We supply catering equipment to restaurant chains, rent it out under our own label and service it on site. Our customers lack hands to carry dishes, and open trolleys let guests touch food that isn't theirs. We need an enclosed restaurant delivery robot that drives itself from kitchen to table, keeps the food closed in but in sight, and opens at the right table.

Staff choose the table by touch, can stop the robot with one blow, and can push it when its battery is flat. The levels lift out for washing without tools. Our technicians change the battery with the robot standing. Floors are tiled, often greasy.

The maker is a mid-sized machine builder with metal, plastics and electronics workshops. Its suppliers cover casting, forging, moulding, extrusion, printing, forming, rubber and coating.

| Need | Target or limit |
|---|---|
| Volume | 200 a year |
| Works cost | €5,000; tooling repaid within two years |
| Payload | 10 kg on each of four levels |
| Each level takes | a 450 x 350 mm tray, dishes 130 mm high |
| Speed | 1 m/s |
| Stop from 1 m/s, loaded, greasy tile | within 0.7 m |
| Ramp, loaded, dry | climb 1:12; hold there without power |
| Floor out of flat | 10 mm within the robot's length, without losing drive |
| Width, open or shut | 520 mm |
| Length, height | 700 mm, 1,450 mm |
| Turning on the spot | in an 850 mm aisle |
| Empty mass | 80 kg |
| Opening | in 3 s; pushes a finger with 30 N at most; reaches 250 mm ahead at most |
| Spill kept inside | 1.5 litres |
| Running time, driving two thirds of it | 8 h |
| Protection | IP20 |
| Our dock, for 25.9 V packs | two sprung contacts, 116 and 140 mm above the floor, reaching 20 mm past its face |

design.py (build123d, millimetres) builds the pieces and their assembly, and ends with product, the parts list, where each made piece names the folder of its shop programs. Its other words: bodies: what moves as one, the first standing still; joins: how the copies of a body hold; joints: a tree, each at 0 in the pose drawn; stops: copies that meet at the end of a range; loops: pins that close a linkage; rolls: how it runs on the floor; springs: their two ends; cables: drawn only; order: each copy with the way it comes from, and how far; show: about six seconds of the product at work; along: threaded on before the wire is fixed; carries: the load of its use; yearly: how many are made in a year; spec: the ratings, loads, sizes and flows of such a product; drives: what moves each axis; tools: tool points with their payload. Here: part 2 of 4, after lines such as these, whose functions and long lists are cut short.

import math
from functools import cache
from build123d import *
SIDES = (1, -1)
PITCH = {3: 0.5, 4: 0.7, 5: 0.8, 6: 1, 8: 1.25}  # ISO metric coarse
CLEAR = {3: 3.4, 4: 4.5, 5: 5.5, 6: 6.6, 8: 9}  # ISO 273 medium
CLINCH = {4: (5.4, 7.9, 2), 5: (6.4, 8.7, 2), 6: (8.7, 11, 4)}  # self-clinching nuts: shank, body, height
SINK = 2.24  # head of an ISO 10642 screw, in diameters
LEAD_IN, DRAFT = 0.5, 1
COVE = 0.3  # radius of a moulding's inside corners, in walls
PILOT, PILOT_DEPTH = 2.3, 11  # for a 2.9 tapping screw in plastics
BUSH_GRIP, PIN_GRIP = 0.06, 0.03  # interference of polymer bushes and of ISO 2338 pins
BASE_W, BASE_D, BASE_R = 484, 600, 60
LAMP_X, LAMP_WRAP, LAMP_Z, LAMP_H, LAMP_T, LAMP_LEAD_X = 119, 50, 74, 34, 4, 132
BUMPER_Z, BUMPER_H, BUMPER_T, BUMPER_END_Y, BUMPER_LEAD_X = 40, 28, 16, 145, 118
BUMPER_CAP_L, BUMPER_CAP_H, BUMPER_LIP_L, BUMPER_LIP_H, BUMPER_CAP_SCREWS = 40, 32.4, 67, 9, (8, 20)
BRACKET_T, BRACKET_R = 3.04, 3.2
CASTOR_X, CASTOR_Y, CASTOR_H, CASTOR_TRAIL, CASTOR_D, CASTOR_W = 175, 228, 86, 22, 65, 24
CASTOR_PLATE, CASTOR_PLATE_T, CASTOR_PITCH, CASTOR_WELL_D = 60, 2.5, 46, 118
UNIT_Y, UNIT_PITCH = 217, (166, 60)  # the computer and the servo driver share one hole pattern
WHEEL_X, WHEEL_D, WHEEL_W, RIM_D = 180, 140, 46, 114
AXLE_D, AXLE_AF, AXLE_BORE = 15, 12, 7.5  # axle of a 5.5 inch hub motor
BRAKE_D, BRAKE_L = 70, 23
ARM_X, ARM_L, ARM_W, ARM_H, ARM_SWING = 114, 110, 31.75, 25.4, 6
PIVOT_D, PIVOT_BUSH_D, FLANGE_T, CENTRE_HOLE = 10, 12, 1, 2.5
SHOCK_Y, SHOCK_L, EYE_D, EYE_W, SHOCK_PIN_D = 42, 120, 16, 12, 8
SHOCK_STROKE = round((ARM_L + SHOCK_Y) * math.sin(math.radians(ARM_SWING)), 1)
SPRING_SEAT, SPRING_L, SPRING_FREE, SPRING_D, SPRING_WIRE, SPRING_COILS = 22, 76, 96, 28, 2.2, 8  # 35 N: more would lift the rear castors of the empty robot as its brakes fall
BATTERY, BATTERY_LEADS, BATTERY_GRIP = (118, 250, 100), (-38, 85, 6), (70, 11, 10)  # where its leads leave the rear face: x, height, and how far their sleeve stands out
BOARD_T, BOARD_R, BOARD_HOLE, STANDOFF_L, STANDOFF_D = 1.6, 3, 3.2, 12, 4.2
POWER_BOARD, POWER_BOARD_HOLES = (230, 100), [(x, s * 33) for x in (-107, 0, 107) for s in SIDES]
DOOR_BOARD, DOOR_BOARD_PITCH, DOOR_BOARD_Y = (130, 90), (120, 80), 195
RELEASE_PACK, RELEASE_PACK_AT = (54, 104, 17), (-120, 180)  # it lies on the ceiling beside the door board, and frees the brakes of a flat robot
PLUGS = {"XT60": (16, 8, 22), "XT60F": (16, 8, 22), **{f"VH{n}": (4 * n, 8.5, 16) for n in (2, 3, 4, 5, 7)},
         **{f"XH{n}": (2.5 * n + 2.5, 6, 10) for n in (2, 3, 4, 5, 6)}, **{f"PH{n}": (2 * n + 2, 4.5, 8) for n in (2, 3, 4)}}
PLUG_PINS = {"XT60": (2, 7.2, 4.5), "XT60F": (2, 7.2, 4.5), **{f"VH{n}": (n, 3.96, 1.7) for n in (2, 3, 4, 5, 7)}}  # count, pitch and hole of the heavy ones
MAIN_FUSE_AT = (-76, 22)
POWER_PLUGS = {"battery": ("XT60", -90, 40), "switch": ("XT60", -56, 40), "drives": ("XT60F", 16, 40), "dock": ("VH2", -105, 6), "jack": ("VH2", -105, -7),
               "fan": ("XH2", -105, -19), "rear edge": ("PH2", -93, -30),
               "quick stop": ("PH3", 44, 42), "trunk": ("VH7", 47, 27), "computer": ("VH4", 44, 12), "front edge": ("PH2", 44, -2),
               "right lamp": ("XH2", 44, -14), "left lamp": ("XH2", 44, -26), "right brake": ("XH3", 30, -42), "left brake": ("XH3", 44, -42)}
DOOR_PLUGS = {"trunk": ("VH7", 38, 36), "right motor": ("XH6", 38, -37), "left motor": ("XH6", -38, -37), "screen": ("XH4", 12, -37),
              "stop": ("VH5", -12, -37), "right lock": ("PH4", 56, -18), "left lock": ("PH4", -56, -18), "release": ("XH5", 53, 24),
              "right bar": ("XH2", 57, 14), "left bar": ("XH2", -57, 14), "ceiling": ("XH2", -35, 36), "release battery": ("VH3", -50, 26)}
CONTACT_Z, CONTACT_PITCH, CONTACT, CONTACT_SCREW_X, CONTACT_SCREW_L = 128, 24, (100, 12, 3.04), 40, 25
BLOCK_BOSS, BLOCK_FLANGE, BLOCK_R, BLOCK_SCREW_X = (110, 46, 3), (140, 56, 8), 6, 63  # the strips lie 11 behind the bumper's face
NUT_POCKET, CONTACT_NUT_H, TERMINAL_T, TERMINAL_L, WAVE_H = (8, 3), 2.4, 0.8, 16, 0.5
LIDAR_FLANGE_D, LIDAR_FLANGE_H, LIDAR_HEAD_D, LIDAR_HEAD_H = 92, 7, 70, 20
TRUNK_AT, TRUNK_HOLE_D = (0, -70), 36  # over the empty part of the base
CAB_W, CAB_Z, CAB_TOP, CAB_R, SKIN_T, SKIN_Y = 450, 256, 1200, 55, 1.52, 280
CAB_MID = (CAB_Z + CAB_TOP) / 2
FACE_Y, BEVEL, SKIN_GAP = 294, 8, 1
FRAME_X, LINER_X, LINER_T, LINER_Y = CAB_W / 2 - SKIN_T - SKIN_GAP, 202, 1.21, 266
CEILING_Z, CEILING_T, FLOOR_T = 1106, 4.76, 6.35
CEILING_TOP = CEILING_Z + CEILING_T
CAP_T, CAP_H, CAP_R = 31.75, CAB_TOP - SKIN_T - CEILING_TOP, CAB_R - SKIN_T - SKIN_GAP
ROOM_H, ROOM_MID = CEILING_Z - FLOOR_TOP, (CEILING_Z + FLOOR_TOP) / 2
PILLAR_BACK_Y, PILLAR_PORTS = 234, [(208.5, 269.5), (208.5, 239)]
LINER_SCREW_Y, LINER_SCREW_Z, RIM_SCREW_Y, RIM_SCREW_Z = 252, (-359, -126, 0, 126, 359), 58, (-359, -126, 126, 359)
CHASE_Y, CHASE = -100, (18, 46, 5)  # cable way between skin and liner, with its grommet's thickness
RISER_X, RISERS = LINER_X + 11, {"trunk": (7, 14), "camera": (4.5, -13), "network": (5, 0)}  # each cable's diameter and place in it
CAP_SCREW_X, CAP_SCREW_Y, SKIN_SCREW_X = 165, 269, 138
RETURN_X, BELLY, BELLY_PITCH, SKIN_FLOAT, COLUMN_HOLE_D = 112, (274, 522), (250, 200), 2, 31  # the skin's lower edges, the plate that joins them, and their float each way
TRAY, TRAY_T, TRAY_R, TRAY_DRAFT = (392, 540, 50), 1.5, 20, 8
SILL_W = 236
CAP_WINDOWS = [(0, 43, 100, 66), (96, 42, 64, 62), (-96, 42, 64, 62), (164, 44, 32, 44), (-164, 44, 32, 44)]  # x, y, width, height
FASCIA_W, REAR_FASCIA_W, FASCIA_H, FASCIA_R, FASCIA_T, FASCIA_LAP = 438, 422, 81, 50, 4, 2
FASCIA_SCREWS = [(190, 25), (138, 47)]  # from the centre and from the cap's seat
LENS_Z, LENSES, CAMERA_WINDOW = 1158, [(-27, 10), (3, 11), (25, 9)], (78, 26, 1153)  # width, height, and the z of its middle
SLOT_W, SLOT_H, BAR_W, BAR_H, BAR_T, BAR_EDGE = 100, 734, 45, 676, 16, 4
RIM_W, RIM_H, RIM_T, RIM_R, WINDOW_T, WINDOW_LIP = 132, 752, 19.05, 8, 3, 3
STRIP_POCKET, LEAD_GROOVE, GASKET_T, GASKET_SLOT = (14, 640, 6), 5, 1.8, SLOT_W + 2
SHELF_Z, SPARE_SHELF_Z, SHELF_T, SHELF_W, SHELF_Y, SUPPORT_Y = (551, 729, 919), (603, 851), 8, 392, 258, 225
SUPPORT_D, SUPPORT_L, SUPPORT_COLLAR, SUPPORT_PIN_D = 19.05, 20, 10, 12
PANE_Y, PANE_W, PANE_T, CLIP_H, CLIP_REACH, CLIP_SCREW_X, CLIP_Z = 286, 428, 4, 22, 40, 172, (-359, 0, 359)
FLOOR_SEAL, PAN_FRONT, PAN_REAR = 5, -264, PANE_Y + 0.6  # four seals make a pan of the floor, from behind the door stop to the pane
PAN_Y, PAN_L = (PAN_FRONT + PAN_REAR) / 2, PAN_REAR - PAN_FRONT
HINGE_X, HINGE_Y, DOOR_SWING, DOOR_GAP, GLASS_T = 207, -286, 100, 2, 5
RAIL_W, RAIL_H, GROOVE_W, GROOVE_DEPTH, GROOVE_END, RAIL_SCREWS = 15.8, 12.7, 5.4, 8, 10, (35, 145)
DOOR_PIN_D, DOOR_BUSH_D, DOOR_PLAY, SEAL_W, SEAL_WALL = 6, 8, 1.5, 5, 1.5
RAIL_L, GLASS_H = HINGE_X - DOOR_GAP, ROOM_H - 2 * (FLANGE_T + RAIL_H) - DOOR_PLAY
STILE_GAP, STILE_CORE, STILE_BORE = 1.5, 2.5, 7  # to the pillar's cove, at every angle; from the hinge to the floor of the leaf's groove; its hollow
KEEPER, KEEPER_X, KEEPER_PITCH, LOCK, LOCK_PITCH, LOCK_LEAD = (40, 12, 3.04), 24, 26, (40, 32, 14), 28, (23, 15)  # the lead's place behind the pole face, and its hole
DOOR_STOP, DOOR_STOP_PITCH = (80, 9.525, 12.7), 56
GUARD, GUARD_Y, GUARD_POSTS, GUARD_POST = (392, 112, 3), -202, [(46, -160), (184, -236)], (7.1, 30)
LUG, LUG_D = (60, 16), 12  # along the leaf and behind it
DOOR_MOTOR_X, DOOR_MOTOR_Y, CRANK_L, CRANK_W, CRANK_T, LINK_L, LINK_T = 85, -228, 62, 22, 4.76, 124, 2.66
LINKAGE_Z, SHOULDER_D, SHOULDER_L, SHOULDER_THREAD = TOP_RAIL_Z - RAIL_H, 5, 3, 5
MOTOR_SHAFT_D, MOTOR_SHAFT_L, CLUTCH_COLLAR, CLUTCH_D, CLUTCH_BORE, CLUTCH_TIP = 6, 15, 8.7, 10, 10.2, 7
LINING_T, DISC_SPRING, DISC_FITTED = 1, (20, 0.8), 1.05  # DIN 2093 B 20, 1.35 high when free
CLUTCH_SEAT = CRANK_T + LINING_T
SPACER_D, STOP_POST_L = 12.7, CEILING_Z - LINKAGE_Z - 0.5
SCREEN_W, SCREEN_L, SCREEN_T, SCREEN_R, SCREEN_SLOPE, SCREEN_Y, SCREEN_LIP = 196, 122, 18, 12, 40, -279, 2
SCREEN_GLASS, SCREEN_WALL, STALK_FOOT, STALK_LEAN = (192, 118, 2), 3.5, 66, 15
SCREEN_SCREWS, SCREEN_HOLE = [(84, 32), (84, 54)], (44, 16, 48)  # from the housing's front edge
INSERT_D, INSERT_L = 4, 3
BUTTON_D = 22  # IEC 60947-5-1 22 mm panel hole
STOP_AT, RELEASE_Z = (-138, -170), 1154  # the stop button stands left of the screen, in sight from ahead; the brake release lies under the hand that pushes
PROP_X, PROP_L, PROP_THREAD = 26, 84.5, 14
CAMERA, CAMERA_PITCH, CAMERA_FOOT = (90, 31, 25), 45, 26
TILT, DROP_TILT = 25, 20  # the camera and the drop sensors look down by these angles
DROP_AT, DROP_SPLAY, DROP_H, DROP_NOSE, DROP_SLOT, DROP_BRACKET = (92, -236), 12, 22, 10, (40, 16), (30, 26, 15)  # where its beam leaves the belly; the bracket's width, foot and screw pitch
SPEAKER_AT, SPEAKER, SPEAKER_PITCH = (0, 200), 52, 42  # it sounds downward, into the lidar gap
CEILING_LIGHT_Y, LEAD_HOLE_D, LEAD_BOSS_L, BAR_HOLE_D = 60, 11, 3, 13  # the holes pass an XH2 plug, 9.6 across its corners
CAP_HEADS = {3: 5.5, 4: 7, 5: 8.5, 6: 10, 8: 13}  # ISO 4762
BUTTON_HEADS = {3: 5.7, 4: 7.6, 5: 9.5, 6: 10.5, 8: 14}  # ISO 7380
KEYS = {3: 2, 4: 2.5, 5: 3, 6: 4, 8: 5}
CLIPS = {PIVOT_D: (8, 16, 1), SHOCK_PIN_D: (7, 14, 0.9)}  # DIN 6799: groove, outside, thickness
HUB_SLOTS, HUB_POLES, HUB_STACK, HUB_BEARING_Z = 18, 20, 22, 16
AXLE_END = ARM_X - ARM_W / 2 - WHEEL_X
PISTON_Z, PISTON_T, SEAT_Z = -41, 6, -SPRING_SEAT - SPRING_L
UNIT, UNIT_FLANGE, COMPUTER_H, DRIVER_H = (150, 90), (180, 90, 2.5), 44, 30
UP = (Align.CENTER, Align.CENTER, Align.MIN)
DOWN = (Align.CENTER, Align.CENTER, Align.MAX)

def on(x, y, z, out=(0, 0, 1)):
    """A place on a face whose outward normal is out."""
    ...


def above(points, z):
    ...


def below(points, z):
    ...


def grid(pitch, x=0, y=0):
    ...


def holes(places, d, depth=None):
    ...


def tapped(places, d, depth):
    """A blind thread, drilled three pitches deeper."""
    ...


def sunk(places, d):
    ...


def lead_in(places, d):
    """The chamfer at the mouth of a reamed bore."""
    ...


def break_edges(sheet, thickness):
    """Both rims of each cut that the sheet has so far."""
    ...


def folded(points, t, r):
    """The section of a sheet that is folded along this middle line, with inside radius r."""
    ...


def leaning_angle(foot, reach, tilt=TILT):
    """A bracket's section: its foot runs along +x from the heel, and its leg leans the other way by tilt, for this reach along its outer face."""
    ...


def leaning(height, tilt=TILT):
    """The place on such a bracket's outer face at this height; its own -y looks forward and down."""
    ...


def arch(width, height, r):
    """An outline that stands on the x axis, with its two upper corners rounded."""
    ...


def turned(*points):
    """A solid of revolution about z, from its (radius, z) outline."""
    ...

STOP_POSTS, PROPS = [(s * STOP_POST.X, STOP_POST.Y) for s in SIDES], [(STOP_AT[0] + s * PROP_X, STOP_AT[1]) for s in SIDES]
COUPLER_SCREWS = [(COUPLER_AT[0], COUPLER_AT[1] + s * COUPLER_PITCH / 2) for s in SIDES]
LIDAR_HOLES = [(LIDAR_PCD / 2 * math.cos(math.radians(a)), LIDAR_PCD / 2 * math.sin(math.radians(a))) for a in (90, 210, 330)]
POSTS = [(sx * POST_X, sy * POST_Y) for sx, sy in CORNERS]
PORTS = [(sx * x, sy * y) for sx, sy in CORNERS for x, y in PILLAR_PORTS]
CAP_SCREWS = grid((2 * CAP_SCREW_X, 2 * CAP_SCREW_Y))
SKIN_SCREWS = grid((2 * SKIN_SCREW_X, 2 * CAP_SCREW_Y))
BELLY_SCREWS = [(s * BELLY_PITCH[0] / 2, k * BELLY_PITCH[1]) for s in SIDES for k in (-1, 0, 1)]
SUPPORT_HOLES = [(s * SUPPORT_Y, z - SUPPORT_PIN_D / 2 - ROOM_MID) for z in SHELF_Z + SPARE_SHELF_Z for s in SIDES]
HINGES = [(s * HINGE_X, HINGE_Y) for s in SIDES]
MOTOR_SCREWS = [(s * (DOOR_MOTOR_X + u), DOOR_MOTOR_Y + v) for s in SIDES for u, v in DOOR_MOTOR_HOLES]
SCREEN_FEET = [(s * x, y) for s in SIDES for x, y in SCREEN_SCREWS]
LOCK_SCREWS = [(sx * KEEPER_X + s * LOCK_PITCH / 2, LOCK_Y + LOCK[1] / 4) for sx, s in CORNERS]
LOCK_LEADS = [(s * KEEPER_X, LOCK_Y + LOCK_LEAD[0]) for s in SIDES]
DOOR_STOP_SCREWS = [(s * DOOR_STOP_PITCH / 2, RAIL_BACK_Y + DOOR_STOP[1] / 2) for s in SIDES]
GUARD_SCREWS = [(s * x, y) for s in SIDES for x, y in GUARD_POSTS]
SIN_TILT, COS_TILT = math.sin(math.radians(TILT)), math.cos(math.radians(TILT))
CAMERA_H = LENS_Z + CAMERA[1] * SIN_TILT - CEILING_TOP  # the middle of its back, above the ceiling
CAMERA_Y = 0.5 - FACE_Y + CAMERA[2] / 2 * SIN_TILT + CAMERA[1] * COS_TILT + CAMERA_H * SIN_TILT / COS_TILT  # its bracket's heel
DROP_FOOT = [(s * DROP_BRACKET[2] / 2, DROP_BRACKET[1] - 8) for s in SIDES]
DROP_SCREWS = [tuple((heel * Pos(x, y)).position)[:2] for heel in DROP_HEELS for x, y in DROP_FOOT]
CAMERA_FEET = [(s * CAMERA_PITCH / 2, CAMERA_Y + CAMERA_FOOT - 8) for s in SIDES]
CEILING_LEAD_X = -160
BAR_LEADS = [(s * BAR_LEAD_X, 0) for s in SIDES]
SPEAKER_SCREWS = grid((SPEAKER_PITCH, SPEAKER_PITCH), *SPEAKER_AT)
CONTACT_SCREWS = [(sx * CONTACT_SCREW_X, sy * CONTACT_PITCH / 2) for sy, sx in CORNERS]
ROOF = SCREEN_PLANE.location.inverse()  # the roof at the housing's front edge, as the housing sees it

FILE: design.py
def round_corner(inside, outside, height, start, wrap):
    """A band on the base's front right corner, about that corner's centre: from start along the front, then round by wrap degrees."""
    with BuildPart() as band:
        with BuildSketch(Plane.YZ):
            with Locations((-BASE_R - (inside + outside) / 2, 0)):
                Rectangle(outside - inside, height)
        section = band.pending_faces[0]
        revolve(axis=Axis.Z, revolution_arc=wrap)
        extrude(section, amount=BASE_W / 2 - BASE_R - start, dir=(-1, 0, 0))
    return band.part


@cache
def make_corner_lens():
    """Symmetric in height, so it is turned over for the left corner."""
    with BuildPart() as lens:
        add(round_corner(0, LAMP_T, LAMP_H, LAMP_X, LAMP_WRAP))
        ends = [e for e in lens.edges().filter_by(GeomType.LINE) if abs(e.length - LAMP_T) < 0.01]
        fillet(ends, 4)
        add(round_corner(-1, LAMP_T - 1.5, LAMP_H - 16, LAMP_X + 4, LAMP_WRAP - 4), mode=Mode.SUBTRACT)
    return lens.part


def bumper_cap_body(wall, hollow=False):
    """The cap's ramp and head, less wall all round; a hollow has all its corners rounded."""
    with BuildPart() as body:
        with BuildSketch():
            with Locations((-BUMPER_CAP_L / 2, 0)):
                Rectangle(BUMPER_CAP_L - 2 * wall, BUMPER_CAP_H - 2 * wall)
        extrude(amount=BUMPER_T + 1 - wall, taper=DRAFT)
        chamfer(body.edges().group_by(Axis.Z)[-1].sort_by(Axis.X)[0], 14 - 0.6 * wall)
        shoulders = [e for e in body.edges() if abs(e.center().Y) > BUMPER_H / 2 - 1 and e.center().Z > BUMPER_T / 2 + 0.6 and e.center().X < -5]
        fillet([e for e in body.edges() if e.center().Z > 0.1] if hollow else shoulders, COVE * wall if hollow else 3 - wall)
    return body.part


@cache
def make_bumper_cap():
    """Closes a bumper's end, which lies between its lips along +x; z points away from the panel."""
    wall = (BUMPER_CAP_H - BUMPER_H) / 2 - 0.2
    roof, bosses = BUMPER_T + 1 - wall, [(-x, 0) for x in BUMPER_CAP_SCREWS]
    with BuildPart() as cap:
        add(bumper_cap_body(0))
        with BuildSketch():
            with Locations(*[(BUMPER_LIP_L / 2 - 0.5, s * (BUMPER_CAP_H - wall) / 2) for s in SIDES]):
                Rectangle(BUMPER_LIP_L + 1, wall)
        extrude(amount=BUMPER_LIP_H, taper=DRAFT)
        roots = [(0, s * y, z) for s in SIDES for y, z in ((BUMPER_CAP_H / 2 - wall, BUMPER_LIP_H / 2), ((BUMPER_CAP_H - wall) / 2, BUMPER_LIP_H))]
        fillet([min(cap.edges(), key=lambda e: (e.center() - Vector(root)).length) for root in roots], COVE * wall)
        add(bumper_cap_body(wall, hollow=True), mode=Mode.SUBTRACT)
        with Locations(*bosses):
            Cone(2.7, 2.9, BUMPER_T, align=UP)
        fillet([e for e in cap.edges().filter_by(GeomType.CIRCLE) if e.is_closed and abs(e.center().Z - roof) < 0.01], COVE * wall)
        with Locations(*bosses):
            Cone(PILOT / 2 + 0.1, PILOT / 2 - 0.1, roof, align=UP, mode=Mode.SUBTRACT)
        fillet([e for e in cap.edges().filter_by(GeomType.CIRCLE) if e.is_closed and e.radius < PILOT / 2], COVE * wall)
    return cap.part


@cache
def make_contact_block():
    """Insulates the two charging strips; its flange lies inside the rear cover, below z = 0"""
    with BuildPart() as block:
        with BuildSketch():
            RectangleRounded(*BLOCK_FLANGE[:2], BLOCK_R)
        extrude(amount=-BLOCK_FLANGE[2])
        with BuildSketch():
            RectangleRounded(*BLOCK_BOSS[:2], BLOCK_R)
        extrude(amount=BLOCK_BOSS[2])
        holes(CONTACT_SCREWS, CLEAR[3])
        holes([(x, y, BLOCK_BOSS[2]) for x, y in CONTACT_SCREWS], *NUT_POCKET)
        holes([(s * BLOCK_SCREW_X, 0) for s in SIDES], PILOT)
    return block.part


@cache
def make_charging_strip():
    """A nut locks each screw to it, and the lead's terminal lies between two more: no plastic carries the contact pressure."""
    with BuildPart() as strip:
        with BuildSketch():
            SlotOverall(*CONTACT[:2])
        extrude(amount=CONTACT[2])
        sunk([(s * CONTACT_SCREW_X, 0, CONTACT[2]) for s in SIDES], 3)
    return strip.part


# ---------------------------------------------------------------- cabinet
def cabinet_plate(thickness):
    """Floor or ceiling, with its corners bevelled like the pillars."""
    with BuildPart() as plate:
        with BuildSketch():
            quarter = [(FRAME_X, SKIN_Y), (FRAME_X - BEVEL, FACE_Y)]
            Polygon(*quarter, *[(-x, y) for x, y in quarter[::-1]], *[(-x, -y) for x, y in quarter], *[(x, -y) for x, y in quarter[::-1]], align=None)
            with Locations((FRAME_X, CHASE_Y)):
                RectangleRounded(2 * CHASE[0], CHASE[1], 5, mode=Mode.SUBTRACT)
        extrude(amount=thickness)
    return plate.part


@cache
def make_chase_grommet():
    """Fills the cable notch of floor or ceiling; each cable is pressed in through a slit, and its hole grips it."""
    with BuildPart() as grommet:
        with BuildSketch():
            RectangleRounded(2 * CHASE[0], CHASE[1], 5)
            split(bisect_by=Plane.YZ, keep=Keep.BOTTOM)
            for d, y in RISERS.values():
                with Locations((RISER_X - FRAME_X, y)):
                    Circle(d / 2 - 0.2, mode=Mode.SUBTRACT)
                    Rectangle(CHASE[0], 1, align=(Align.MIN, Align.CENTER), mode=Mode.SUBTRACT)
        extrude(amount=CHASE[2])
    return grommet.part


@cache
def make_floor_plate(brushed=True):
    with BuildPart() as floor:
        add(cabinet_plate(FLOOR_T))
        with BuildSketch():
            with Locations((0, -FACE_Y)):
                RectangleRounded(SILL_W, 2 * FASCIA_T, 2)
        extrude(amount=FLOOR_T)
        if brushed:
            break_edges(floor, FLOOR_T)
        holes(HINGES, DOOR_PIN_D - PIN_GRIP)
        lead_in(below(HINGES, 0), DOOR_PIN_D - PIN_GRIP)
        sunk(below(DOOR_STOP_SCREWS, 0), 4)
        sunk([(x, y, FLOOR_T) for x, y in POSTS], 6)
        sunk([(x, y, FLOOR_T) for x, y in CAP_SCREWS], 4)
        sunk([on(x, y, 0, (0, 0, -1)) for x, y in PORTS], 5)
    return floor.part


@cache
def make_ceiling_plate(brushed=True):
    with BuildPart() as ceiling:
        add(cabinet_plate(CEILING_T))
        if brushed:
            break_edges(ceiling, CEILING_T)
        holes(HINGES, DOOR_PIN_D - PIN_GRIP)
        sunk([(x, y, CEILING_T) for x, y in PORTS], 5)
        sunk([on(x, y, 0, (0, 0, -1)) for x, y in CAP_SCREWS], 4)
        sunk([on(x, y, 0, (0, 0, -1)) for x, y in MOTOR_SCREWS], 3)
        sunk([on(x, y, 0, (0, 0, -1)) for x, y in PROPS], 5)
        holes([(s * DOOR_MOTOR_X, DOOR_MOTOR_Y) for s in SIDES], 9)
        lead_in(above(HINGES, CEILING_T), DOOR_PIN_D - PIN_GRIP)
        sunk(above(LOCK_SCREWS, CEILING_T), 3)
        holes(LOCK_LEADS, LOCK_LEAD[1])
        holes(GUARD_SCREWS, GUARD_POST[0])
        holes(CAMERA_FEET, 4)
        holes(COUPLER_SCREWS, 3)
        holes(grid(DOOR_BOARD_PITCH, y=DOOR_BOARD_Y), STANDOFF_D)
        holes(BAR_LEADS, BAR_HOLE_D)
        holes([(CEILING_LEAD_X, CEILING_LIGHT_Y)], LEAD_HOLE_D)
        holes(STOP_POSTS, CLEAR[5])
    return ceiling.part


@cache
def make_roof_prop():
    """Stands on the ceiling beside the stop button, and takes the blow of a hand from the thin roof."""
    with BuildPart() as prop:
        Cylinder(SPACER_D / 2, PROP_L, align=UP)
        tapped([on(0, 0, 0, (0, 0, -1))], 5, PROP_THREAD)
    return prop.part


def pillar_section():
    """The rear right pillar in plan: a channel that the skin closes, with a rebate for the liner, two M5 screw ports, and a bevelled nose with a cove round the door's stile.
    The cove runs out flat behind the shut door's rails, with the same gap."""
    seat, wall, web, cove = LINER_X + LINER_T, 2, 4, RAIL_W / 2 + STILE_GAP
    hinge, tip = Vector(HINGE_X, -HINGE_Y), 1 - HINGE_Y
    mouth = hinge + Vector(cove, 0).rotate(Axis.Z, 90 - DOOR_SWING)
    with BuildSketch() as section:
        Polygon((hinge.X, hinge.Y - cove), (LINER_X, hinge.Y - cove), (LINER_X, LINER_Y + 0.5), (seat, LINER_Y + 0.5), (seat, PILLAR_BACK_Y), (FRAME_X, PILLAR_BACK_Y),
                (FRAME_X, PILLAR_BACK_Y + wall), (seat + web, PILLAR_BACK_Y + wall), (seat + web, SKIN_Y - 6), (FRAME_X, SKIN_Y - 6), (FRAME_X, SKIN_Y),
                (FRAME_X - BEVEL * (tip - SKIN_Y) / (FACE_Y - SKIN_Y), tip), mouth + Vector(math.tan(math.radians(DOOR_SWING - 90)), 1) * (tip - mouth.Y), mouth, align=None)
        with Locations(*PILLAR_PORTS):
            Circle(4.5)
        with Locations((PILLAR_PORTS[0][0], SKIN_Y - 6)):
            Rectangle(9, 4, align=(Align.CENTER, Align.MAX))
        with Locations(*PILLAR_PORTS):
            Circle((5 - PITCH[5]) / 2, mode=Mode.SUBTRACT)
        with Locations(hinge):
            Circle(cove, mode=Mode.SUBTRACT)
    return section.sketch


@cache
def make_pillar():
    """Symmetric about its middle height, so one piece stands at all four corners."""
    with BuildPart() as pillar:
        extrude(pillar_section(), amount=ROOM_H / 2, both=True)
        holes([(x, y, s * ROOM_H / 2) for s in SIDES for x, y in PILLAR_PORTS], 5, 16)
        holes([on(LINER_X + LINER_T, LINER_SCREW_Y, z, (1, 0, 0)) for z in LINER_SCREW_Z], 4, 6)
    return pillar.part


@cache
def make_skin(brushed=True):
    """Origin on the cabinet's centre. Roof and sides are one sheet, open underneath: it springs over the frame, and its slots let the screws draw it to size."""
    x, z = (CAB_W - SKIN_T) / 2, (CAB_TOP - CAB_Z - SKIN_T) / 2
    with BuildPart() as skin:
        with BuildSketch(Plane.XZ):
            add(folded([(RETURN_X, -z), (x, -z), (x, z), (-x, z), (-x, -z), (-RETURN_X, -z)], SKIN_T, CAB_R - SKIN_T))
        extrude(amount=SKIN_Y, both=True)
        with BuildSketch(Plane.YZ):
            with Locations((0, ROOM_MID - CAB_MID)):
                SlotOverall(SLOT_H, SLOT_W, rotation=90)
        extrude(amount=CAB_W, both=True, mode=Mode.SUBTRACT)
        if brushed:
            break_edges(skin, SKIN_T)
        holes(above(POSTS, -z), COLUMN_HOLE_D, SKIN_T)
        with BuildSketch(Plane.XY.offset(-z)):
            with Locations(*SKIN_SCREWS, *BELLY_SCREWS):
                SlotCenterToCenter(2 * SKIN_FLOAT, CLEAR[4])
        extrude(amount=SKIN_T, both=True, mode=Mode.SUBTRACT)
        holes(above(SKIN_SCREWS, z), CLEAR[4], SKIN_T)
        holes([(u, SCREEN_Y + v, z) for u, v in SCREEN_FEET], CLEAR[3], SKIN_T)
        holes([(*STOP_AT, z)], BUTTON_D + 0.3, SKIN_T)
        with BuildSketch(Plane.XY.offset(z)):
            with Locations((0, SCREEN_Y + SCREEN_HOLE[2])):
                SlotOverall(SCREEN_HOLE[0] + 4, SCREEN_HOLE[1] + 4)
        extrude(amount=SKIN_T, both=True, mode=Mode.SUBTRACT)
    return skin.part


@cache
def make_belly_plate():
    """Lies on the skin's lower edges and joins them; it carries the loudspeaker and the drop sensors"""
    with BuildPart() as belly:
        with BuildSketch():
            RectangleRounded(*BELLY, 5)
            with Locations(SPEAKER_AT), GridLocations(0, 7.5, 1, 5):
                SlotOverall(34, 5, mode=Mode.SUBTRACT)
            for s in SIDES:
                with Locations((s * DROP_AT[0], DROP_AT[1]), (-s * DROP_AT[0], -DROP_AT[1])):
                    SlotOverall(*DROP_SLOT, rotation=90 + s * DROP_SPLAY, mode=Mode.SUBTRACT)
        extrude(amount=SKIN_T)
        holes(BELLY_SCREWS, CLINCH[4][0])
        holes([TRUNK_AT], TRUNK_HOLE_D)
        holes(SPEAKER_SCREWS, CLEAR[3])
        holes(DROP_SCREWS, CLEAR[4])
    return belly.part


@cache
def make_drop_bracket():
    """Origin on its heel"""
    width, foot, _ = DROP_BRACKET
    with BuildPart() as bracket:
        with BuildSketch(Plane.YZ):
            add(leaning_angle(foot, DROP_H / math.cos(math.radians(DROP_TILT)) + 12, DROP_TILT))
        extrude(amount=width / 2, both=True)
        holes(above(DROP_FOOT, 0), 4, BRACKET_T)
        holes([leaning(DROP_H, DROP_TILT) * Rot(90, 0, 0)], 12, BRACKET_T)  # M12 x 1
    return bracket.part


def tray_body(wall):
    """The tray's outside, less wall; it is drawn on above its rim."""
    inset = TRAY[2] * math.tan(math.radians(TRAY_DRAFT)) + wall * math.tan(math.radians(45 - TRAY_DRAFT / 2))
    with BuildPart() as body:
        with BuildSketch(Plane.XY.offset(wall)):
            RectangleRounded(TRAY[0] - 2 * inset, TRAY[1] - 2 * inset, TRAY_R - inset)
        extrude(amount=TRAY[2] + 4, taper=-TRAY_DRAFT)
        fillet(body.edges().group_by(Axis.Z)[0], 6 - wall)
    return body.part


@cache
def make_spill_tray():
    """Holds 9.8 litres, so that a spill of 1.5 stays in it as the robot brakes, and lifts out through the open doors"""
    with BuildPart() as tray:
        add(tray_body(0))
        add(tray_body(TRAY_T), mode=Mode.SUBTRACT)
        split(bisect_by=Plane.XY.offset(TRAY[2]), keep=Keep.BOTTOM)
    return tray.part


def floor_seal_section():
    with BuildSketch() as section:
        Polygon((0, 0), (FLOOR_SEAL, 0), (FLOOR_SEAL, 1), (1, FLOOR_SEAL), (0, FLOOR_SEAL), align=None)
    return section.sketch


def mitred_seal(length):
    """A side of the pan; its back is x = 0."""
    with BuildPart() as seal:
        extrude(floor_seal_section(), amount=length / 2, both=True)
        for s in SIDES:
            split(bisect_by=Plane((0, 0, s * length / 2), z_dir=(1, 0, s)), keep=Keep.BOTTOM)
    return seal.part


@cache
def make_floor_seal():
    """Bonded into the corner of floor and liner, so that nothing runs into the cabinet's belly"""
    return mitred_seal(PAN_L)


@cache
def make_sill_seal():
    """Bonded across the floor and to the mitres of the floor seals; the rear one presses on the pane"""
    return mitred_seal(2 * LINER_X)


@cache
def make_end_cap():
    """Closes the skin above and below each opening: its seat is y = 0 and its bevelled face z = CAP_T."""
    depth = FACE_Y - SKIN_Y
    with BuildPart() as cap:
        extrude(arch(2 * FRAME_X, CAP_H, CAP_R), amount=CAP_T - depth)
        with BuildSketch(Plane.XY.offset(CAP_T - depth)):
            add(arch(2 * FRAME_X, CAP_H, CAP_R))
        with BuildSketch(Plane.XY.offset(CAP_T)):
            add(arch(2 * (FRAME_X - BEVEL), CAP_H - BEVEL, CAP_R - BEVEL))
        loft(ruled=True)
        with BuildSketch():
            for x, y, width, height in CAP_WINDOWS:
                with Locations((x, y)):
                    RectangleRounded(width, height, 8)
        extrude(amount=CAP_T, mode=Mode.SUBTRACT)
        screw_z = CAP_T - FACE_Y + CAP_SCREW_Y
        tapped([(s * x, y, CAP_T) for s in SIDES for x, y in FASCIA_SCREWS], 4, 11)
        tapped([on(s * CAP_SCREW_X, 0, screw_z, (0, -1, 0)) for s in SIDES], 4, 13)
        tapped([on(s * SKIN_SCREW_X, CAP_H, screw_z, (0, 1, 0)) for s in SIDES], 4, 11)
    return cap.part


def face_plate(width):
    with BuildPart() as plate:
        with BuildSketch():
            with Locations((0, -FASCIA_LAP)):
                add(arch(width, FASCIA_H, FASCIA_R))
        extrude(amount=FASCIA_T)
    return plate.part


@cache
def make_fascia():
    with BuildPart() as fascia:
        add(face_plate(FASCIA_W))
        with Locations((0, 0.2)):
            Box(SILL_W + 1, FASCIA_H, 2 * FASCIA_T, align=(Align.CENTER, Align.MAX, Align.CENTER), mode=Mode.SUBTRACT)
        holes([(s * x, y) for s in SIDES for x, y in FASCIA_SCREWS], CLEAR[4])
    return fascia.part


@cache
def make_rear_fascia():
    """Below the rear pane"""
    with BuildPart() as fascia:
        add(face_plate(REAR_FASCIA_W))
        holes([(s * x, y) for s in SIDES for x, y in FASCIA_SCREWS], CLEAR[4])
    return fascia.part


@cache
def make_rear_header():
    """Above the rear pane; it carries the brake release"""
    with BuildPart() as header:
        add(make_rear_fascia())
        holes([(0, RELEASE_Z - CEILING_TOP)], BUTTON_D + 0.3)
    return header.part


@cache
def make_header():
    with BuildPart() as header:
        add(face_plate(FASCIA_W))
        with BuildSketch():
            with Locations((0, CAMERA_WINDOW[2] - CEILING_TOP)):
                RectangleRounded(*CAMERA_WINDOW[:2], 6)
        extrude(amount=FASCIA_T, mode=Mode.SUBTRACT)
    return header.part


# The side walls' pieces lie flat in their own xy: x along the robot, y up from the room's middle, z outward.
@cache
def make_liner():
    with BuildPart() as liner:
        with BuildSketch():
            Rectangle(2 * LINER_Y, ROOM_H - 0.6)
            SlotOverall(SLOT_H, SLOT_W, rotation=90, mode=Mode.SUBTRACT)
        extrude(amount=LINER_T)
        holes([(s * LINER_SCREW_Y, z) for s in SIDES for z in LINER_SCREW_Z], CLEAR[4])
        holes([(s * RIM_SCREW_Y, z) for s in SIDES for z in RIM_SCREW_Z], CLEAR[3])
        holes(SUPPORT_HOLES, CLINCH[4][0])
    return liner.part


@cache
def make_slot_rim():
    with BuildPart() as rim:
        with BuildSketch():
            RectangleRounded(RIM_W, RIM_H, RIM_R)
            SlotOverall(SLOT_H, SLOT_W, rotation=90, mode=Mode.SUBTRACT)
        extrude(amount=RIM_T)
        with BuildSketch():
            SlotOverall(SLOT_H + 2 * WINDOW_LIP + 1, SLOT_W + 2 * WINDOW_LIP + 1, rotation=90)
        extrude(amount=WINDOW_T, mode=Mode.SUBTRACT)
        with Locations((0, RIM_H / 2)):
            Box(LEAD_GROOVE, 30, WINDOW_T + LEAD_GROOVE, align=UP, mode=Mode.SUBTRACT)
        holes([(s * RIM_SCREW_Y, z, 0) for s in SIDES for z in RIM_SCREW_Z], PILOT, PILOT_DEPTH)
    return rim.part


@cache
def make_slot_gasket():
    """Foam between the rim and the skin, squeezed 30%: it closes the wall and keeps the skin from drumming"""
    with BuildPart() as gasket:
        with BuildSketch():
            RectangleRounded(RIM_W, RIM_H, RIM_R)
            SlotCenterToCenter(SLOT_H - SLOT_W, GASKET_SLOT, rotation=90, mode=Mode.SUBTRACT)
        extrude(amount=GASKET_T)
    return gasket.part


@cache
def make_slot_window():
    with BuildPart() as window:
        with BuildSketch():
            SlotOverall(SLOT_H + 2 * WINDOW_LIP, SLOT_W + 2 * WINDOW_LIP, rotation=90)
        extrude(amount=WINDOW_T)
    return window.part


@cache
def make_light_bar():
    with BuildPart() as bar:
        with BuildSketch():
            SlotOverall(BAR_H, BAR_W, rotation=90)
        extrude(amount=BAR_T)
        fillet(bar.edges().group_by(Axis.Z)[-1], BAR_EDGE)
        with BuildSketch():
            SlotOverall(STRIP_POCKET[1], STRIP_POCKET[0], rotation=90)
        extrude(amount=STRIP_POCKET[2], mode=Mode.SUBTRACT)
        with Locations((0, BAR_H / 2)):
            Box(LEAD_GROOVE, 50, LEAD_GROOVE, align=UP, mode=Mode.SUBTRACT)
    return bar.part


@cache
def make_shelf_support():
    """Screwed from inside to a nut in the liner, at z = 0; the shelf lies on its pin and is located by its collar."""
    collar, pin, bore = SUPPORT_D / 2, SUPPORT_PIN_D / 2, CLEAR[4] / 2
    return turned((bore, 0), (collar, 0), (collar, SUPPORT_COLLAR), (pin, SUPPORT_COLLAR), (pin, SUPPORT_L - 1), (pin - 1, SUPPORT_L), (bore, SUPPORT_L))

@cache
def make_shelf():
    """Lifted over its supports' collars, it passes between the open doors. Its edge leaves a finger 25 to the shut leaves."""
    with BuildPart() as shelf:
        with BuildSketch():
            RectangleRounded(SHELF_W, 2 * SHELF_Y, 4)
            with Locations(*grid((2 * LINER_X, 2 * SUPPORT_Y))):
                RectangleRounded(2 * SUPPORT_COLLAR + 2, SUPPORT_D - 2, 1, mode=Mode.SUBTRACT)
        extrude(amount=SHELF_T)
    return shelf.part


@cache
def make_pane_clip():
    """Origin where the liner's screw passes; symmetric in height."""
    half, reach = BRACKET_T / 2, PANE_Y - LINER_SCREW_Y
    with BuildPart() as clip:
        with BuildSketch():
            add(folded([(-half, -8), (-half, reach - half), (-CLIP_REACH, reach - half)], BRACKET_T, BRACKET_R))
        extrude(amount=CLIP_H / 2, both=True)
        holes([on(0, 0, 0, (1, 0, 0))], CLEAR[4])
        holes([on(CLIP_SCREW_X - LINER_X, reach, 0, (0, 1, 0))], 3)
    return clip.part


@cache
def make_rear_pane():
    with BuildPart() as pane:
        with BuildSketch():
            RectangleRounded(PANE_W, ROOM_H - 3, 2)
        extrude(amount=PANE_T)
        holes([(s * CLIP_SCREW_X, z) for s in SIDES for z in CLIP_Z], 4.5)
    return pane.part


# ---------------------------------------------------------------- doors
def door_rail(back):
    """Origin on the hinge, on the face toward floor or ceiling; the leaf runs along -x and its groove opens toward +z. back: the side, in y, that the set screws enter."""
    with BuildPart() as rail:
        with BuildSketch():
            Circle(RAIL_W / 2)
            Rectangle(RAIL_L, RAIL_W, align=(Align.MAX, Align.CENTER))
        extrude(amount=RAIL_H)
        with BuildSketch(Plane.XY.offset(RAIL_H)):
            with Locations((-GROOVE_END - RAIL_L / 2, 0)):
                SlotOverall(RAIL_L, GROOVE_W)
        extrude(amount=-GROOVE_DEPTH, mode=Mode.SUBTRACT)
        holes([(0, 0)], DOOR_BUSH_D)
        lead_in([on(0, 0, 0, (0, 0, -1))], DOOR_BUSH_D)
        holes([on(-x, back * RAIL_W / 2, RAIL_H - GROOVE_DEPTH / 2, (0, 1, 0)) for x in RAIL_SCREWS], 3, RAIL_W / 2)
    return rail.part


def driven_rail(back):
    """A top rail: the link is pinned to the lug on its back, and the lock's keeper is screwed to its end."""
    with BuildPart() as rail:
        add(door_rail(back))
        with BuildSketch():
            with Locations((-LUG[0], back * LUG[1] / 2)):
                SlotCenterToCenter(LUG[1], LUG_D, rotation=90)
            Rectangle(2 * RAIL_L, RAIL_W - 2, mode=Mode.SUBTRACT)
        extrude(amount=RAIL_H)
        roots = [e for e in rail.edges().filter_by(Axis.Z) if abs(abs(e.center().X + LUG[0]) - LUG_D / 2) < 0.01 and abs(e.center().Y - back * RAIL_W / 2) < 0.01]
        fillet(roots, 5)
        holes([(-LUG[0], back * LUG[1])], 4)
        holes([on(KEEPER_X - HINGE_X + s * KEEPER_PITCH / 2, back * RAIL_W / 2, RAIL_H - GROOVE_DEPTH / 2, (0, 1, 0)) for s in SIDES], 3, RAIL_W / 2)
    return rail.part


@cache
def make_right_bottom_rail():
    return door_rail(1)


@cache
def make_left_bottom_rail():
    return door_rail(-1)


@cache
def make_right_top_rail():
    return driven_rail(-1)


@cache
def make_left_top_rail():
    return driven_rail(1)


@cache
def make_door_leaf():
    """Origin on the hinge line at half height; a tongue at each end enters a rail."""
    with BuildPart() as leaf:
        with BuildSketch():
            with Locations((-RAIL_L, 0)):
                Rectangle(RAIL_L - STILE_CORE - 0.3, GLASS_H, align=(Align.MIN, Align.CENTER))
                Rectangle(RAIL_L - GROOVE_END - 4, GLASS_H + 2 * GROOVE_DEPTH - 0.4, align=(Align.MIN, Align.CENTER))
        extrude(amount=GLASS_T / 2, both=True)
    return leaf.part


def stile_section():
    with BuildSketch() as section:
        Circle(RAIL_W / 2)
        with Locations((-STILE_CORE, 0)):
            Rectangle(RAIL_W, GROOVE_W, align=(Align.MAX, Align.CENTER), mode=Mode.SUBTRACT)
        with Locations(((RAIL_W / 2 - STILE_CORE) / 2, 0)):
            Circle(STILE_BORE / 2, mode=Mode.SUBTRACT)
    return section.sketch


@cache
def make_door_stile():
    """Bonded along the leaf's heel. It is round about the hinge, so its gap to the pillar never opens to a finger, and it carries the drive's torque to the leaf's foot."""
    with BuildPart() as stile:
        extrude(stile_section(), amount=GLASS_H / 2 - 0.2, both=True)
    return stile.part


@cache
def make_lock_keeper():
    """Magnetic stainless steel; shut, it lies on the lock's poles. Its screws lie on y = 0"""
    with BuildPart() as keeper:
        with BuildSketch():
            with Locations((0, (RAIL_H - GROOVE_DEPTH) / 2 - 1)):
                RectangleRounded(*KEEPER[:2], 1.5)
        extrude(amount=KEEPER[2])
        sunk([(s * KEEPER_PITCH / 2, 0, KEEPER[2]) for s in SIDES], 3)
    return keeper.part


@cache
def make_door_stop():
    """Both bottom rails shut against it"""
    with BuildPart() as stop:
        Box(*DOOR_STOP, align=UP)
        holes([(s * DOOR_STOP_PITCH / 2, 0) for s in SIDES], 4)
    return stop.part


@cache
def make_linkage_guard():
    """Hangs under both clutches and cranks: it keeps fingers out of them, and their wear off the food"""
    with BuildPart() as guard:
        with BuildSketch():
            RectangleRounded(*GUARD[:2], 8)
        extrude(amount=GUARD[2])
        holes([(x, y - GUARD_Y) for x, y in GUARD_SCREWS], CLEAR[4])
    return guard.part


def seal_section():
    with BuildSketch() as section:
        with Locations((SEAL_W / 2 - SEAL_WALL, 0)):
            RectangleRounded(SEAL_W, GLASS_T + 2 * SEAL_WALL, 0.7)
        Rectangle(SEAL_W, GLASS_T, align=(Align.MIN, Align.CENTER), mode=Mode.SUBTRACT)
    return section.sketch


@cache
def make_door_seal():
    """A soft guard on the meeting edge; the two stand 1 apart and seal nothing"""
    with BuildPart() as seal:
        extrude(seal_section(), amount=GLASS_H / 2 - 0.2, both=True)
    return seal.part


@cache
def make_clutch_hub():
    """On the motor's shaft. Its nut and disc spring press the crank against a lining with 585 N, so the crank slips at 2 N m: a hand can't harm the worm, and the meeting edge closes with 16 N at most."""
    top, r = CLUTCH_SEAT + CLUTCH_COLLAR, CLUTCH_D / 2
    with BuildPart() as hub:
        add(turned((0, top), (CRANK_W / 2, top), (CRANK_W / 2, CLUTCH_SEAT), (r, CLUTCH_SEAT), (r, 0.7 - CLUTCH_TIP), (r - 0.7, -CLUTCH_TIP), (0, -CLUTCH_TIP)))  # M10 x 1
        holes([(0, 0)], MOTOR_SHAFT_D)
        lead_in([(0, 0, top)], MOTOR_SHAFT_D)
        holes([on(0, CRANK_W / 2, top - CLUTCH_COLLAR / 2, (0, 1, 0))], 4, CRANK_W / 2)
    return hub.part


@cache
def make_door_crank():
    with BuildPart() as crank:
        with BuildSketch():
            with Locations((CRANK_L / 2, 0)):
                SlotCenterToCenter(CRANK_L, CRANK_W)
        extrude(amount=CRANK_T)
        holes([(0, 0)], CLUTCH_BORE)
        holes([(CRANK_L, 0)], 4)
    return crank.part


@cache
def make_stop_post():
    """Meets the crank just past the open position, before the top rail can lever on the pillar."""
    with BuildPart() as post:
        Cylinder(SPACER_D / 2, STOP_POST_L, align=UP)
        holes([(0, 0)], 5)
    return post.part


@cache
def make_door_link():
    with BuildPart() as link:
        with BuildSketch():
            with Locations((LINK_L / 2, 0)):
                SlotCenterToCenter(LINK_L, 11)
        extrude(amount=LINK_T)
        holes([(0, 0), (LINK_L, 0)], SHOULDER_D)
    return link.part


# ---------------------------------------------------------------- screen, header and boards
def is_blended(part, edge):
    a, b = (face.normal_at(edge @ 0.5) for face in part.faces() if edge in face.edges())
    return a.dot(b) > 0.99


def screen_body(wall):
    """The slab on its stalk, less wall all round; it is drawn from the mould along z, the way that the screen looks."""
    slope, lean = math.radians(SCREEN_SLOPE), math.radians(STALK_LEAN)
    back = SCREEN_LIP + (wall - SCREEN_T) / math.cos(slope)  # the slab's back, produced to the front edge
    heel = STALK_FOOT - wall / math.cos(lean) + wall * math.tan(lean)
    knee = wall + (back + heel * math.tan(slope) - wall) / (1 - math.tan(slope) * math.tan(lean))
    with BuildPart() as body:
        with BuildSketch():
            RectangleRounded(SCREEN_W - 2 * wall, SCREEN_L - 2 * wall, SCREEN_R - wall)
        extrude(amount=-50, taper=DRAFT)
        with BuildSketch(Plane(ROOF * Plane.YZ.location)) as side:
            Polygon((-20, wall), (heel, wall), (heel + (knee - wall) * math.tan(lean), knee), (SCREEN_L, back + SCREEN_L * math.tan(slope)), (-20, SCREEN_L), align=None)
            fillet(side.vertices().sort_by_distance((heel, wall))[0], 5 - wall)
            fillet(side.vertices().sort_by_distance((heel, knee))[0], 3 + wall)
        extrude(amount=SCREEN_W, both=True, mode=Mode.INTERSECT)
        fillet([e for e in body.edges() if e.center().Z < -1 and not is_blended(body.part, e)], 1.2)
    return body.part


def screen_moulding():
    with BuildPart() as housing:
        add(screen_body(0))
        add(screen_body(SCREEN_WALL), mode=Mode.SUBTRACT)
        with BuildSketch():
            RectangleRounded(SCREEN_GLASS[0] + 1, SCREEN_GLASS[1] + 1, SCREEN_R - 1.5)
        extrude(amount=-SCREEN_GLASS[2], taper=DRAFT, mode=Mode.SUBTRACT)
        ledge = next(f for f in housing.faces() if abs(f.center().Z + SCREEN_GLASS[2]) < 0.01)
        fillet(ledge.outer_wire().edges(), COVE * SCREEN_WALL)
        with BuildSketch():
            with Locations((0, (ROOF * Pos(0, SCREEN_HOLE[2], SCREEN_WALL / 2)).position.Y)):
                SlotOverall(SCREEN_HOLE[0] + 2, SCREEN_HOLE[1] + 2)
        extrude(amount=-50, taper=DRAFT, mode=Mode.SUBTRACT)
    return housing.part


@cache
def make_screen_housing():
    """Origin in the middle of the glass; the holes for the heat-set inserts in its floor are drilled after moulding."""
    with BuildPart() as housing:
        add(screen_moulding())
        holes([ROOF * Pos(x, y) for x, y in SCREEN_FEET], INSERT_D, SCREEN_WALL + 1)
    return housing.part


@cache
def make_camera_bracket():
    """Origin on its heel. The camera sees the floor from 840 ahead, a seat from 520 and a table top from 300."""
    seat = leaning(CAMERA_H)
    with BuildPart() as bracket:
        with BuildSketch(Plane.YZ):
            add(leaning_angle(CAMERA_FOOT, CAMERA_H / COS_TILT + 12))
        extrude(amount=32, both=True)
        holes([(x, y - CAMERA_Y, 0) for x, y in CAMERA_FEET], CLEAR[4], BRACKET_T)
        holes([seat * on(s * CAMERA_PITCH / 2, 0, 0, (0, 1, 0)) for s in SIDES], CLEAR[3], BRACKET_T)
        holes([seat * on(0, 0, 0, (0, 1, 0))], 16, BRACKET_T)
    return bracket.part


def bare_board(size, screws, plugs, pegs=()):
    with BuildPart() as board:
        with BuildSketch():
            RectangleRounded(*size, BOARD_R)
        extrude(amount=BOARD_T)
        holes(screws, BOARD_HOLE)
        for kind, x, y in plugs.values():
            if kind in PLUG_PINS:
                count, spacing, d = PLUG_PINS[kind]
                with Locations((x, y)), GridLocations(spacing, 0, count, 1):
                    Hole(d / 2)
        for at in pegs:
            holes([at], 2.4)
    return board.part


@cache
def make_power_board():
    return bare_board(POWER_BOARD, POWER_BOARD_HOLES, POWER_PLUGS, [MAIN_FUSE_AT])


@cache
def make_door_board():
    return bare_board(DOOR_BOARD, grid(DOOR_BOARD_PITCH), DOOR_PLUGS)


# ---------------------------------------------------------------- bought parts
@cache
def make_screw(name):
    """A screw by its standard name; its head bears on z = 0."""
    kind, size = name.split()
    d, length = (float(v) for v in size.lstrip("M").split("x"))
    r = d / 2
    shank = [(r, 0.12 * d - length), (0.76 * r, -length), (0, -length)]
    if kind == "ISO4762":
        head, top, key = CAP_HEADS[d] / 2, d, KEYS[d] * 1.25
        outline = [(0, top), (0.9 * head, top), (head, 0.9 * top), (head, 0), (r, 0), *shank]
    elif kind == "ISO7380":
        head, top, key = BUTTON_HEADS[d] / 2, 0.55 * d, KEYS[d]
        outline = [(0, top), (0.45 * head, top), (0.9 * head, 0.4 * top), (head, 0.15 * top), (head, 0), (r, 0), *shank]
    elif kind == "ISO10642":
        head, top, key = SINK * r, 0, KEYS[d]
        outline = [(0, 0), (head, 0), (r, r - head), *shank]
    elif kind == "ISO4026":
        top, key = 0, r
        outline = [(0, 0), (r, 0), *shank]
    else:
        head, top, key = 0.95 * d, 0.83 * d, 0.6 * d
        outline = [(0, top), (0.65 * head, top), (head, 0.58 * top), (head, 0), (r, 0), (r, 0.8 * d - length), (0.3, -length), (0, -length)]
    with BuildPart() as screw:
        add(turned(*outline))
        with BuildSketch(Plane.XY.offset(top)):
            RegularPolygon(key / 2, 6, major_radius=False)
        extrude(amount=-0.4 * d, mode=Mode.SUBTRACT)
    return screw.part


@cache
def make_nut(d, across, height):
    with BuildPart() as nut:
        with BuildSketch():
            RegularPolygon(across / 2, 6, major_radius=False)
            Circle(d / 2, mode=Mode.SUBTRACT)
        extrude(amount=height)
    return nut.part


@cache
def make_sleeve(bore, outside, length):
    return turned((bore / 2, 0), (outside / 2, 0), (outside / 2, length), (bore / 2, length))


@cache
def make_flanged_bush(bore, outside, flange, length, play=0):
    """Its flange lies on z = 0 and its sleeve points down. Pressed in, it closes by its grip to bore + play."""
    r, seat = (bore + play + BUSH_GRIP) / 2, (outside + BUSH_GRIP) / 2
    return turned((r, FLANGE_T), (flange / 2, FLANGE_T), (flange / 2, 0), (seat, 0), (seat, 0.4 - length), (seat - 0.3, -length), (r, -length))


@cache
def make_clinch_nut(d):
    shank, body, height = CLINCH[d]
    return turned((d / 2, -0.9), (shank / 2, -0.9), (shank / 2, 0), (body / 2, 0), (body / 2, height), (d / 2, height))


@cache
def make_e_clip(shaft):
    groove, outside, width = CLIPS[shaft]
    with BuildPart() as clip:
        Cylinder(outside / 2, width, align=UP)
        Hole(groove / 2)
        Box(outside, 0.86 * groove, width, align=(Align.MIN, Align.CENTER, Align.MIN), mode=Mode.SUBTRACT)
    return clip.part


@cache
def make_dowel(d, length):
    r, lead = d / 2, d / 10
    return turned((0, 0), (r - lead, 0), (r, lead), (r, length - lead), (r - lead, length), (0, length))


@cache
def make_ring_terminal():
    with BuildPart() as terminal:
        with BuildSketch():
            Circle(3)
            Rectangle(TERMINAL_L - 6, 3.5, align=(Align.MIN, Align.CENTER))
        extrude(amount=TERMINAL_T)
        with Locations(on(TERMINAL_L, 0, 2, (1, 0, 0))):
            Cylinder(2.2, 8, align=DOWN)
        holes([(0, 0)], 3.2)
    return terminal.part


@cache
def make_shoulder_screw():
    r, tip = SHOULDER_D / 2 - 0.03, -SHOULDER_L - SHOULDER_THREAD
    with BuildPart() as screw:
        add(turned((0, 4), (4.5, 4), (4.5, 0), (r, 0), (r, -SHOULDER_L), (2, -SHOULDER_L), (2, tip), (0, tip)))
        with BuildSketch(Plane.XY.offset(4)):
            RegularPolygon(1.25, 6, major_radius=False)
        extrude(amount=-2, mode=Mode.SUBTRACT)
    return screw.part


@cache
def make_disc_spring():
    """As fitted; its rim bears on z = 0."""
    inner, outer, t = CLUTCH_BORE / 2, DISC_SPRING[0] / 2, DISC_SPRING[1]
    return turned((inner, -DISC_FITTED), (inner + t, -DISC_FITTED), (outer, -t), (outer, 0), (outer - t, 0), (inner, t - DISC_FITTED))


# The hub motor's parts share one origin, the wheel's centre; +z is outboard.
@cache
def make_hub_stator():
    shoulder = ARM_X + ARM_W / 2 - WHEEL_X
    with BuildPart() as stator:
        Cylinder(48, HUB_STACK)
        with PolarLocations(37, HUB_SLOTS):
            Box(16, 7, HUB_STACK, mode=Mode.SUBTRACT)
        add(turned((0, AXLE_END), (AXLE_D / 2, AXLE_END), (AXLE_D / 2, shoulder), (10, shoulder), (10, -24), (AXLE_D / 2, -24), (AXLE_D / 2, 19), (0, 19)))
        with Locations(*[(0, s * (AXLE_AF / 2 + 2), shoulder) for s in SIDES]):
            Box(AXLE_D, 4, ARM_W, align=DOWN, mode=Mode.SUBTRACT)
        holes([(0, 0, AXLE_END)], AXLE_BORE, -AXLE_END)
    return stator.part


@cache
def make_hub_winding():
    with BuildPart() as winding:
        with PolarLocations(37, HUB_SLOTS):
            Box(15, 6, HUB_STACK + 2)
        for s in SIDES:
            add(turned((29, s * 11.2), (45, s * 11.2), (43, s * 16), (31, s * 16)))
    return winding.part


@cache
def make_hub_brake():
    """Its magnet body is keyed to the axle, and springs press its disc, which the rotor drives; the disc stays undrawn"""
    face, r = -WHEEL_W / 2 - 0.5, BRAKE_D / 2
    return turned((10, face - BRAKE_L), (r - 2, face - BRAKE_L), (r, face - BRAKE_L + 2), (r, face), (AXLE_D / 2, face), (AXLE_D / 2, -24), (10, -24))


@cache
def make_hub_rotor():
    half, r = WHEEL_W / 2, RIM_D / 2
    with BuildPart() as rotor:
        add(turned((8, -half), (r, -half), (r, half), (0, half), (0, 20), (16, 20), (16, 11.5), (20, 11.5), (20, 19), (52, 19), (52, -19),
                   (20, -19), (20, -11.5), (16, -11.5), (16, -20.5), (8, -20.5)))
        with PolarLocations(50.5, HUB_POLES):
            Box(3.6, 13, HUB_STACK)
    return rotor.part


@cache
def make_hub_tyre():
    with BuildPart() as tyre:
        Cylinder(WHEEL_D / 2, WHEEL_W)
        fillet(tyre.edges().filter_by(GeomType.CIRCLE), 6)
        Hole(RIM_D / 2)
        with Locations((0, 0, -9), (0, 0, 7)):
            add(make_sleeve(WHEEL_D - 4, WHEEL_D + 2, 2), mode=Mode.SUBTRACT)
    return tyre.part


@cache
def make_hub_bearing():
    return make_sleeve(AXLE_D, 31.9, 8)


# The shock absorber's parts share one origin, its upper eye.
def shock_eye(z):
    with BuildPart() as eye:
        with Locations(on(0, 0, z, (1, 0, 0))):
            Cylinder(EYE_D / 2, EYE_W)
    return eye.part


@cache
def make_shock_body():
    top, bottom = PISTON_Z + PISTON_T / 2 + SHOCK_STROKE, PISTON_Z - PISTON_T / 2 - SHOCK_STROKE
    with BuildPart() as body:
        add(turned((0, -5), (5, -5), (5, -14), (10, -14), (10, -17), (16, -17), (16, -SPRING_SEAT), (10, -SPRING_SEAT), (10, bottom - 8),
                   (4.05, bottom - 8), (4.05, bottom), (8, bottom), (8, top), (0, top)))
        add(shock_eye(0))
        holes([on(0, 0, 0, (1, 0, 0))], SHOCK_PIN_D + 0.04, EYE_W)
    return body.part


@cache
def make_shock_rod():
    top, under = PISTON_Z + PISTON_T / 2, PISTON_Z - PISTON_T / 2
    with BuildPart() as rod:
        add(turned((0, top), (7.95, top), (7.95, under), (4, under), (4, SEAT_Z - 4), (8, SEAT_Z - 4), (8, SEAT_Z - 7), (5, SEAT_Z - 7),
                   (5, 5 - SHOCK_L), (0, 5 - SHOCK_L)))
        add(shock_eye(-SHOCK_L))
        holes([on(0, 0, -SHOCK_L, (1, 0, 0))], SHOCK_PIN_D + 0.04, EYE_W)
    return rod.part


@cache
def make_spring_retainer():
    with BuildPart() as seat:
        add(turned((4, 3), (10.5, 3), (10.5, 0), (16, 0), (16, -4), (4, -4)))
        Box(16, 7.4, 10, align=(Align.MIN, Align.CENTER, Align.CENTER), mode=Mode.SUBTRACT)
    return seat.part


# The castor's parts share one origin, on the floor under its swivel; the wheel trails along -y.
@cache
def make_castor_plate():
    under = CASTOR_H - CASTOR_PLATE_T
    with BuildPart() as plate:
        with BuildSketch(Plane.XY.offset(under)):
            RectangleRounded(CASTOR_PLATE, CASTOR_PLATE, 6)
        extrude(amount=CASTOR_PLATE_T)
        add(turned((0, under), (22, under), (22, under - 4), (5, under - 4), (5, under - 10), (12, under - 10), (12, under - 12), (0, under - 12)))
        holes(grid((CASTOR_PITCH, CASTOR_PITCH)), CLEAR[6])
    return plate.part


@cache
def make_castor_fork():
    crown, axle, cheek = CASTOR_H - CASTOR_PLATE_T - 4.05, CASTOR_D / 2, CASTOR_W / 2 + 1
    with BuildPart() as fork:
        with BuildSketch(Plane.YZ):
            Polygon((-17, crown - 2), (-CASTOR_TRAIL - 9, axle), (-CASTOR_TRAIL - 5, axle - 8), (5 - CASTOR_TRAIL, axle - 8), (17, crown - 12), (17, crown - 2), align=None)
        extrude(amount=cheek + 2.5, both=True)
        Box(2 * cheek, 80, crown, align=UP, mode=Mode.SUBTRACT)
        add(turned((5.05, crown), (24, crown), (24, crown - 5.9), (5.05, crown - 5.9)))
        with Locations(on(0, -CASTOR_TRAIL, axle, (1, 0, 0))):
            Cylinder(4, 2 * cheek + 8)
    return fork.part


@cache
def make_castor_wheel():
    with BuildPart() as wheel:
        with Locations(on(0, -CASTOR_TRAIL, CASTOR_D / 2, (1, 0, 0))):
            Cylinder(CASTOR_D / 2, CASTOR_W)
            fillet(wheel.edges().filter_by(GeomType.CIRCLE), 4)
            Cylinder(9, CASTOR_W + 1.8)
            Hole(4.04)
    return wheel.part


@cache
def make_battery():
    """Origin under its front face; its grip and its leads are at the rear."""
    x, z, sleeve = BATTERY_LEADS
    with BuildPart() as pack:
        Box(*BATTERY, align=(Align.CENTER, Align.MIN, Align.MIN))
        fillet(pack.edges(), 4)
        with Locations((x, BATTERY[1], z)):
            Box(PLUGS["XT60"][0], 2 * sleeve, PLUGS["XT60"][1])
        with BuildSketch(Plane.XY.offset(BATTERY_GRIP[2])):
            with Locations((0, BATTERY[1])):
                add(arch(*BATTERY_GRIP[:2], 6))
                add(arch(BATTERY_GRIP[0] - 8, BATTERY_GRIP[1] - 2, 3), mode=Mode.SUBTRACT)
        extrude(amount=BATTERY_GRIP[2])
    return pack.part


@cache
def make_release_battery():
    with BuildPart() as pack:
        Box(*RELEASE_PACK, align=UP)
        fillet(pack.edges().filter_by(Axis.Z), 4)
    return pack.part


def flanged_unit(height):
    with BuildPart() as unit:
        Box(*UNIT_FLANGE, align=UP)
        Box(*UNIT, height, align=UP)
        holes(grid(UNIT_PITCH), CLEAR[3])
    return unit.part


@cache
def make_computer():
    with BuildPart() as computer:
        add(flanged_unit(COMPUTER_H))
        with Locations((0, 0, COMPUTER_H)), GridLocations(10, 0, 14, 1):
            Box(6, UNIT[1], 8, align=DOWN, mode=Mode.SUBTRACT)
    return computer.part


@cache
def make_servo_driver():
    with BuildPart() as driver:
        add(flanged_unit(DRIVER_H))
        with Locations(*[(x, -22, DRIVER_H) for x in (-58, -26, 0, 26, 58)]):
            Box(20, 12, 8, align=UP)
        with Locations((0, 20, DRIVER_H)), GridLocations(10, 0, 14, 1):
            Box(6, 50, 5, align=DOWN, mode=Mode.SUBTRACT)
    return driver.part


@cache
def make_plug(kind):
    """A keyed board socket with its plug in it; only the socket is soldered, and the two are drawn as one"""
    length, width, height = PLUGS[kind]
    with BuildPart() as plug:
        Box(length, width, 0.65 * height, align=UP)
        Box(length - 1.5, width - 1.5, height, align=UP)
        with Locations((0, width / 2 - 0.75, 0)):
            Box(3, 1.5, 0.85 * height, align=UP)
    return plug.part


@cache
def make_lidar_base():
    with BuildPart() as base:
        add(turned((0, -18), (30, -18), (30, 0), (LIDAR_FLANGE_D / 2, 0), (LIDAR_FLANGE_D / 2, 3), (LIDAR_FLANGE_D / 2 - 5, LIDAR_FLANGE_H),
                   (10.05, LIDAR_FLANGE_H), (10.05, -6), (0, -6)))
        holes(LIDAR_HOLES, 3, 6)
    return base.part


@cache
def make_lidar_head():
    r, foot = LIDAR_HEAD_D / 2, LIDAR_FLANGE_H + 0.5
    with BuildPart() as head:
        add(turned((0, -6), (10, -6), (10, foot), (r, foot), (r - 1, foot + LIDAR_HEAD_H - 3), (r - 4, foot + LIDAR_HEAD_H), (0, foot + LIDAR_HEAD_H)))
        holes([on(s * 11, -r, foot + 8, (0, -1, 0)) for s in SIDES], 10, 7)
    return head.part
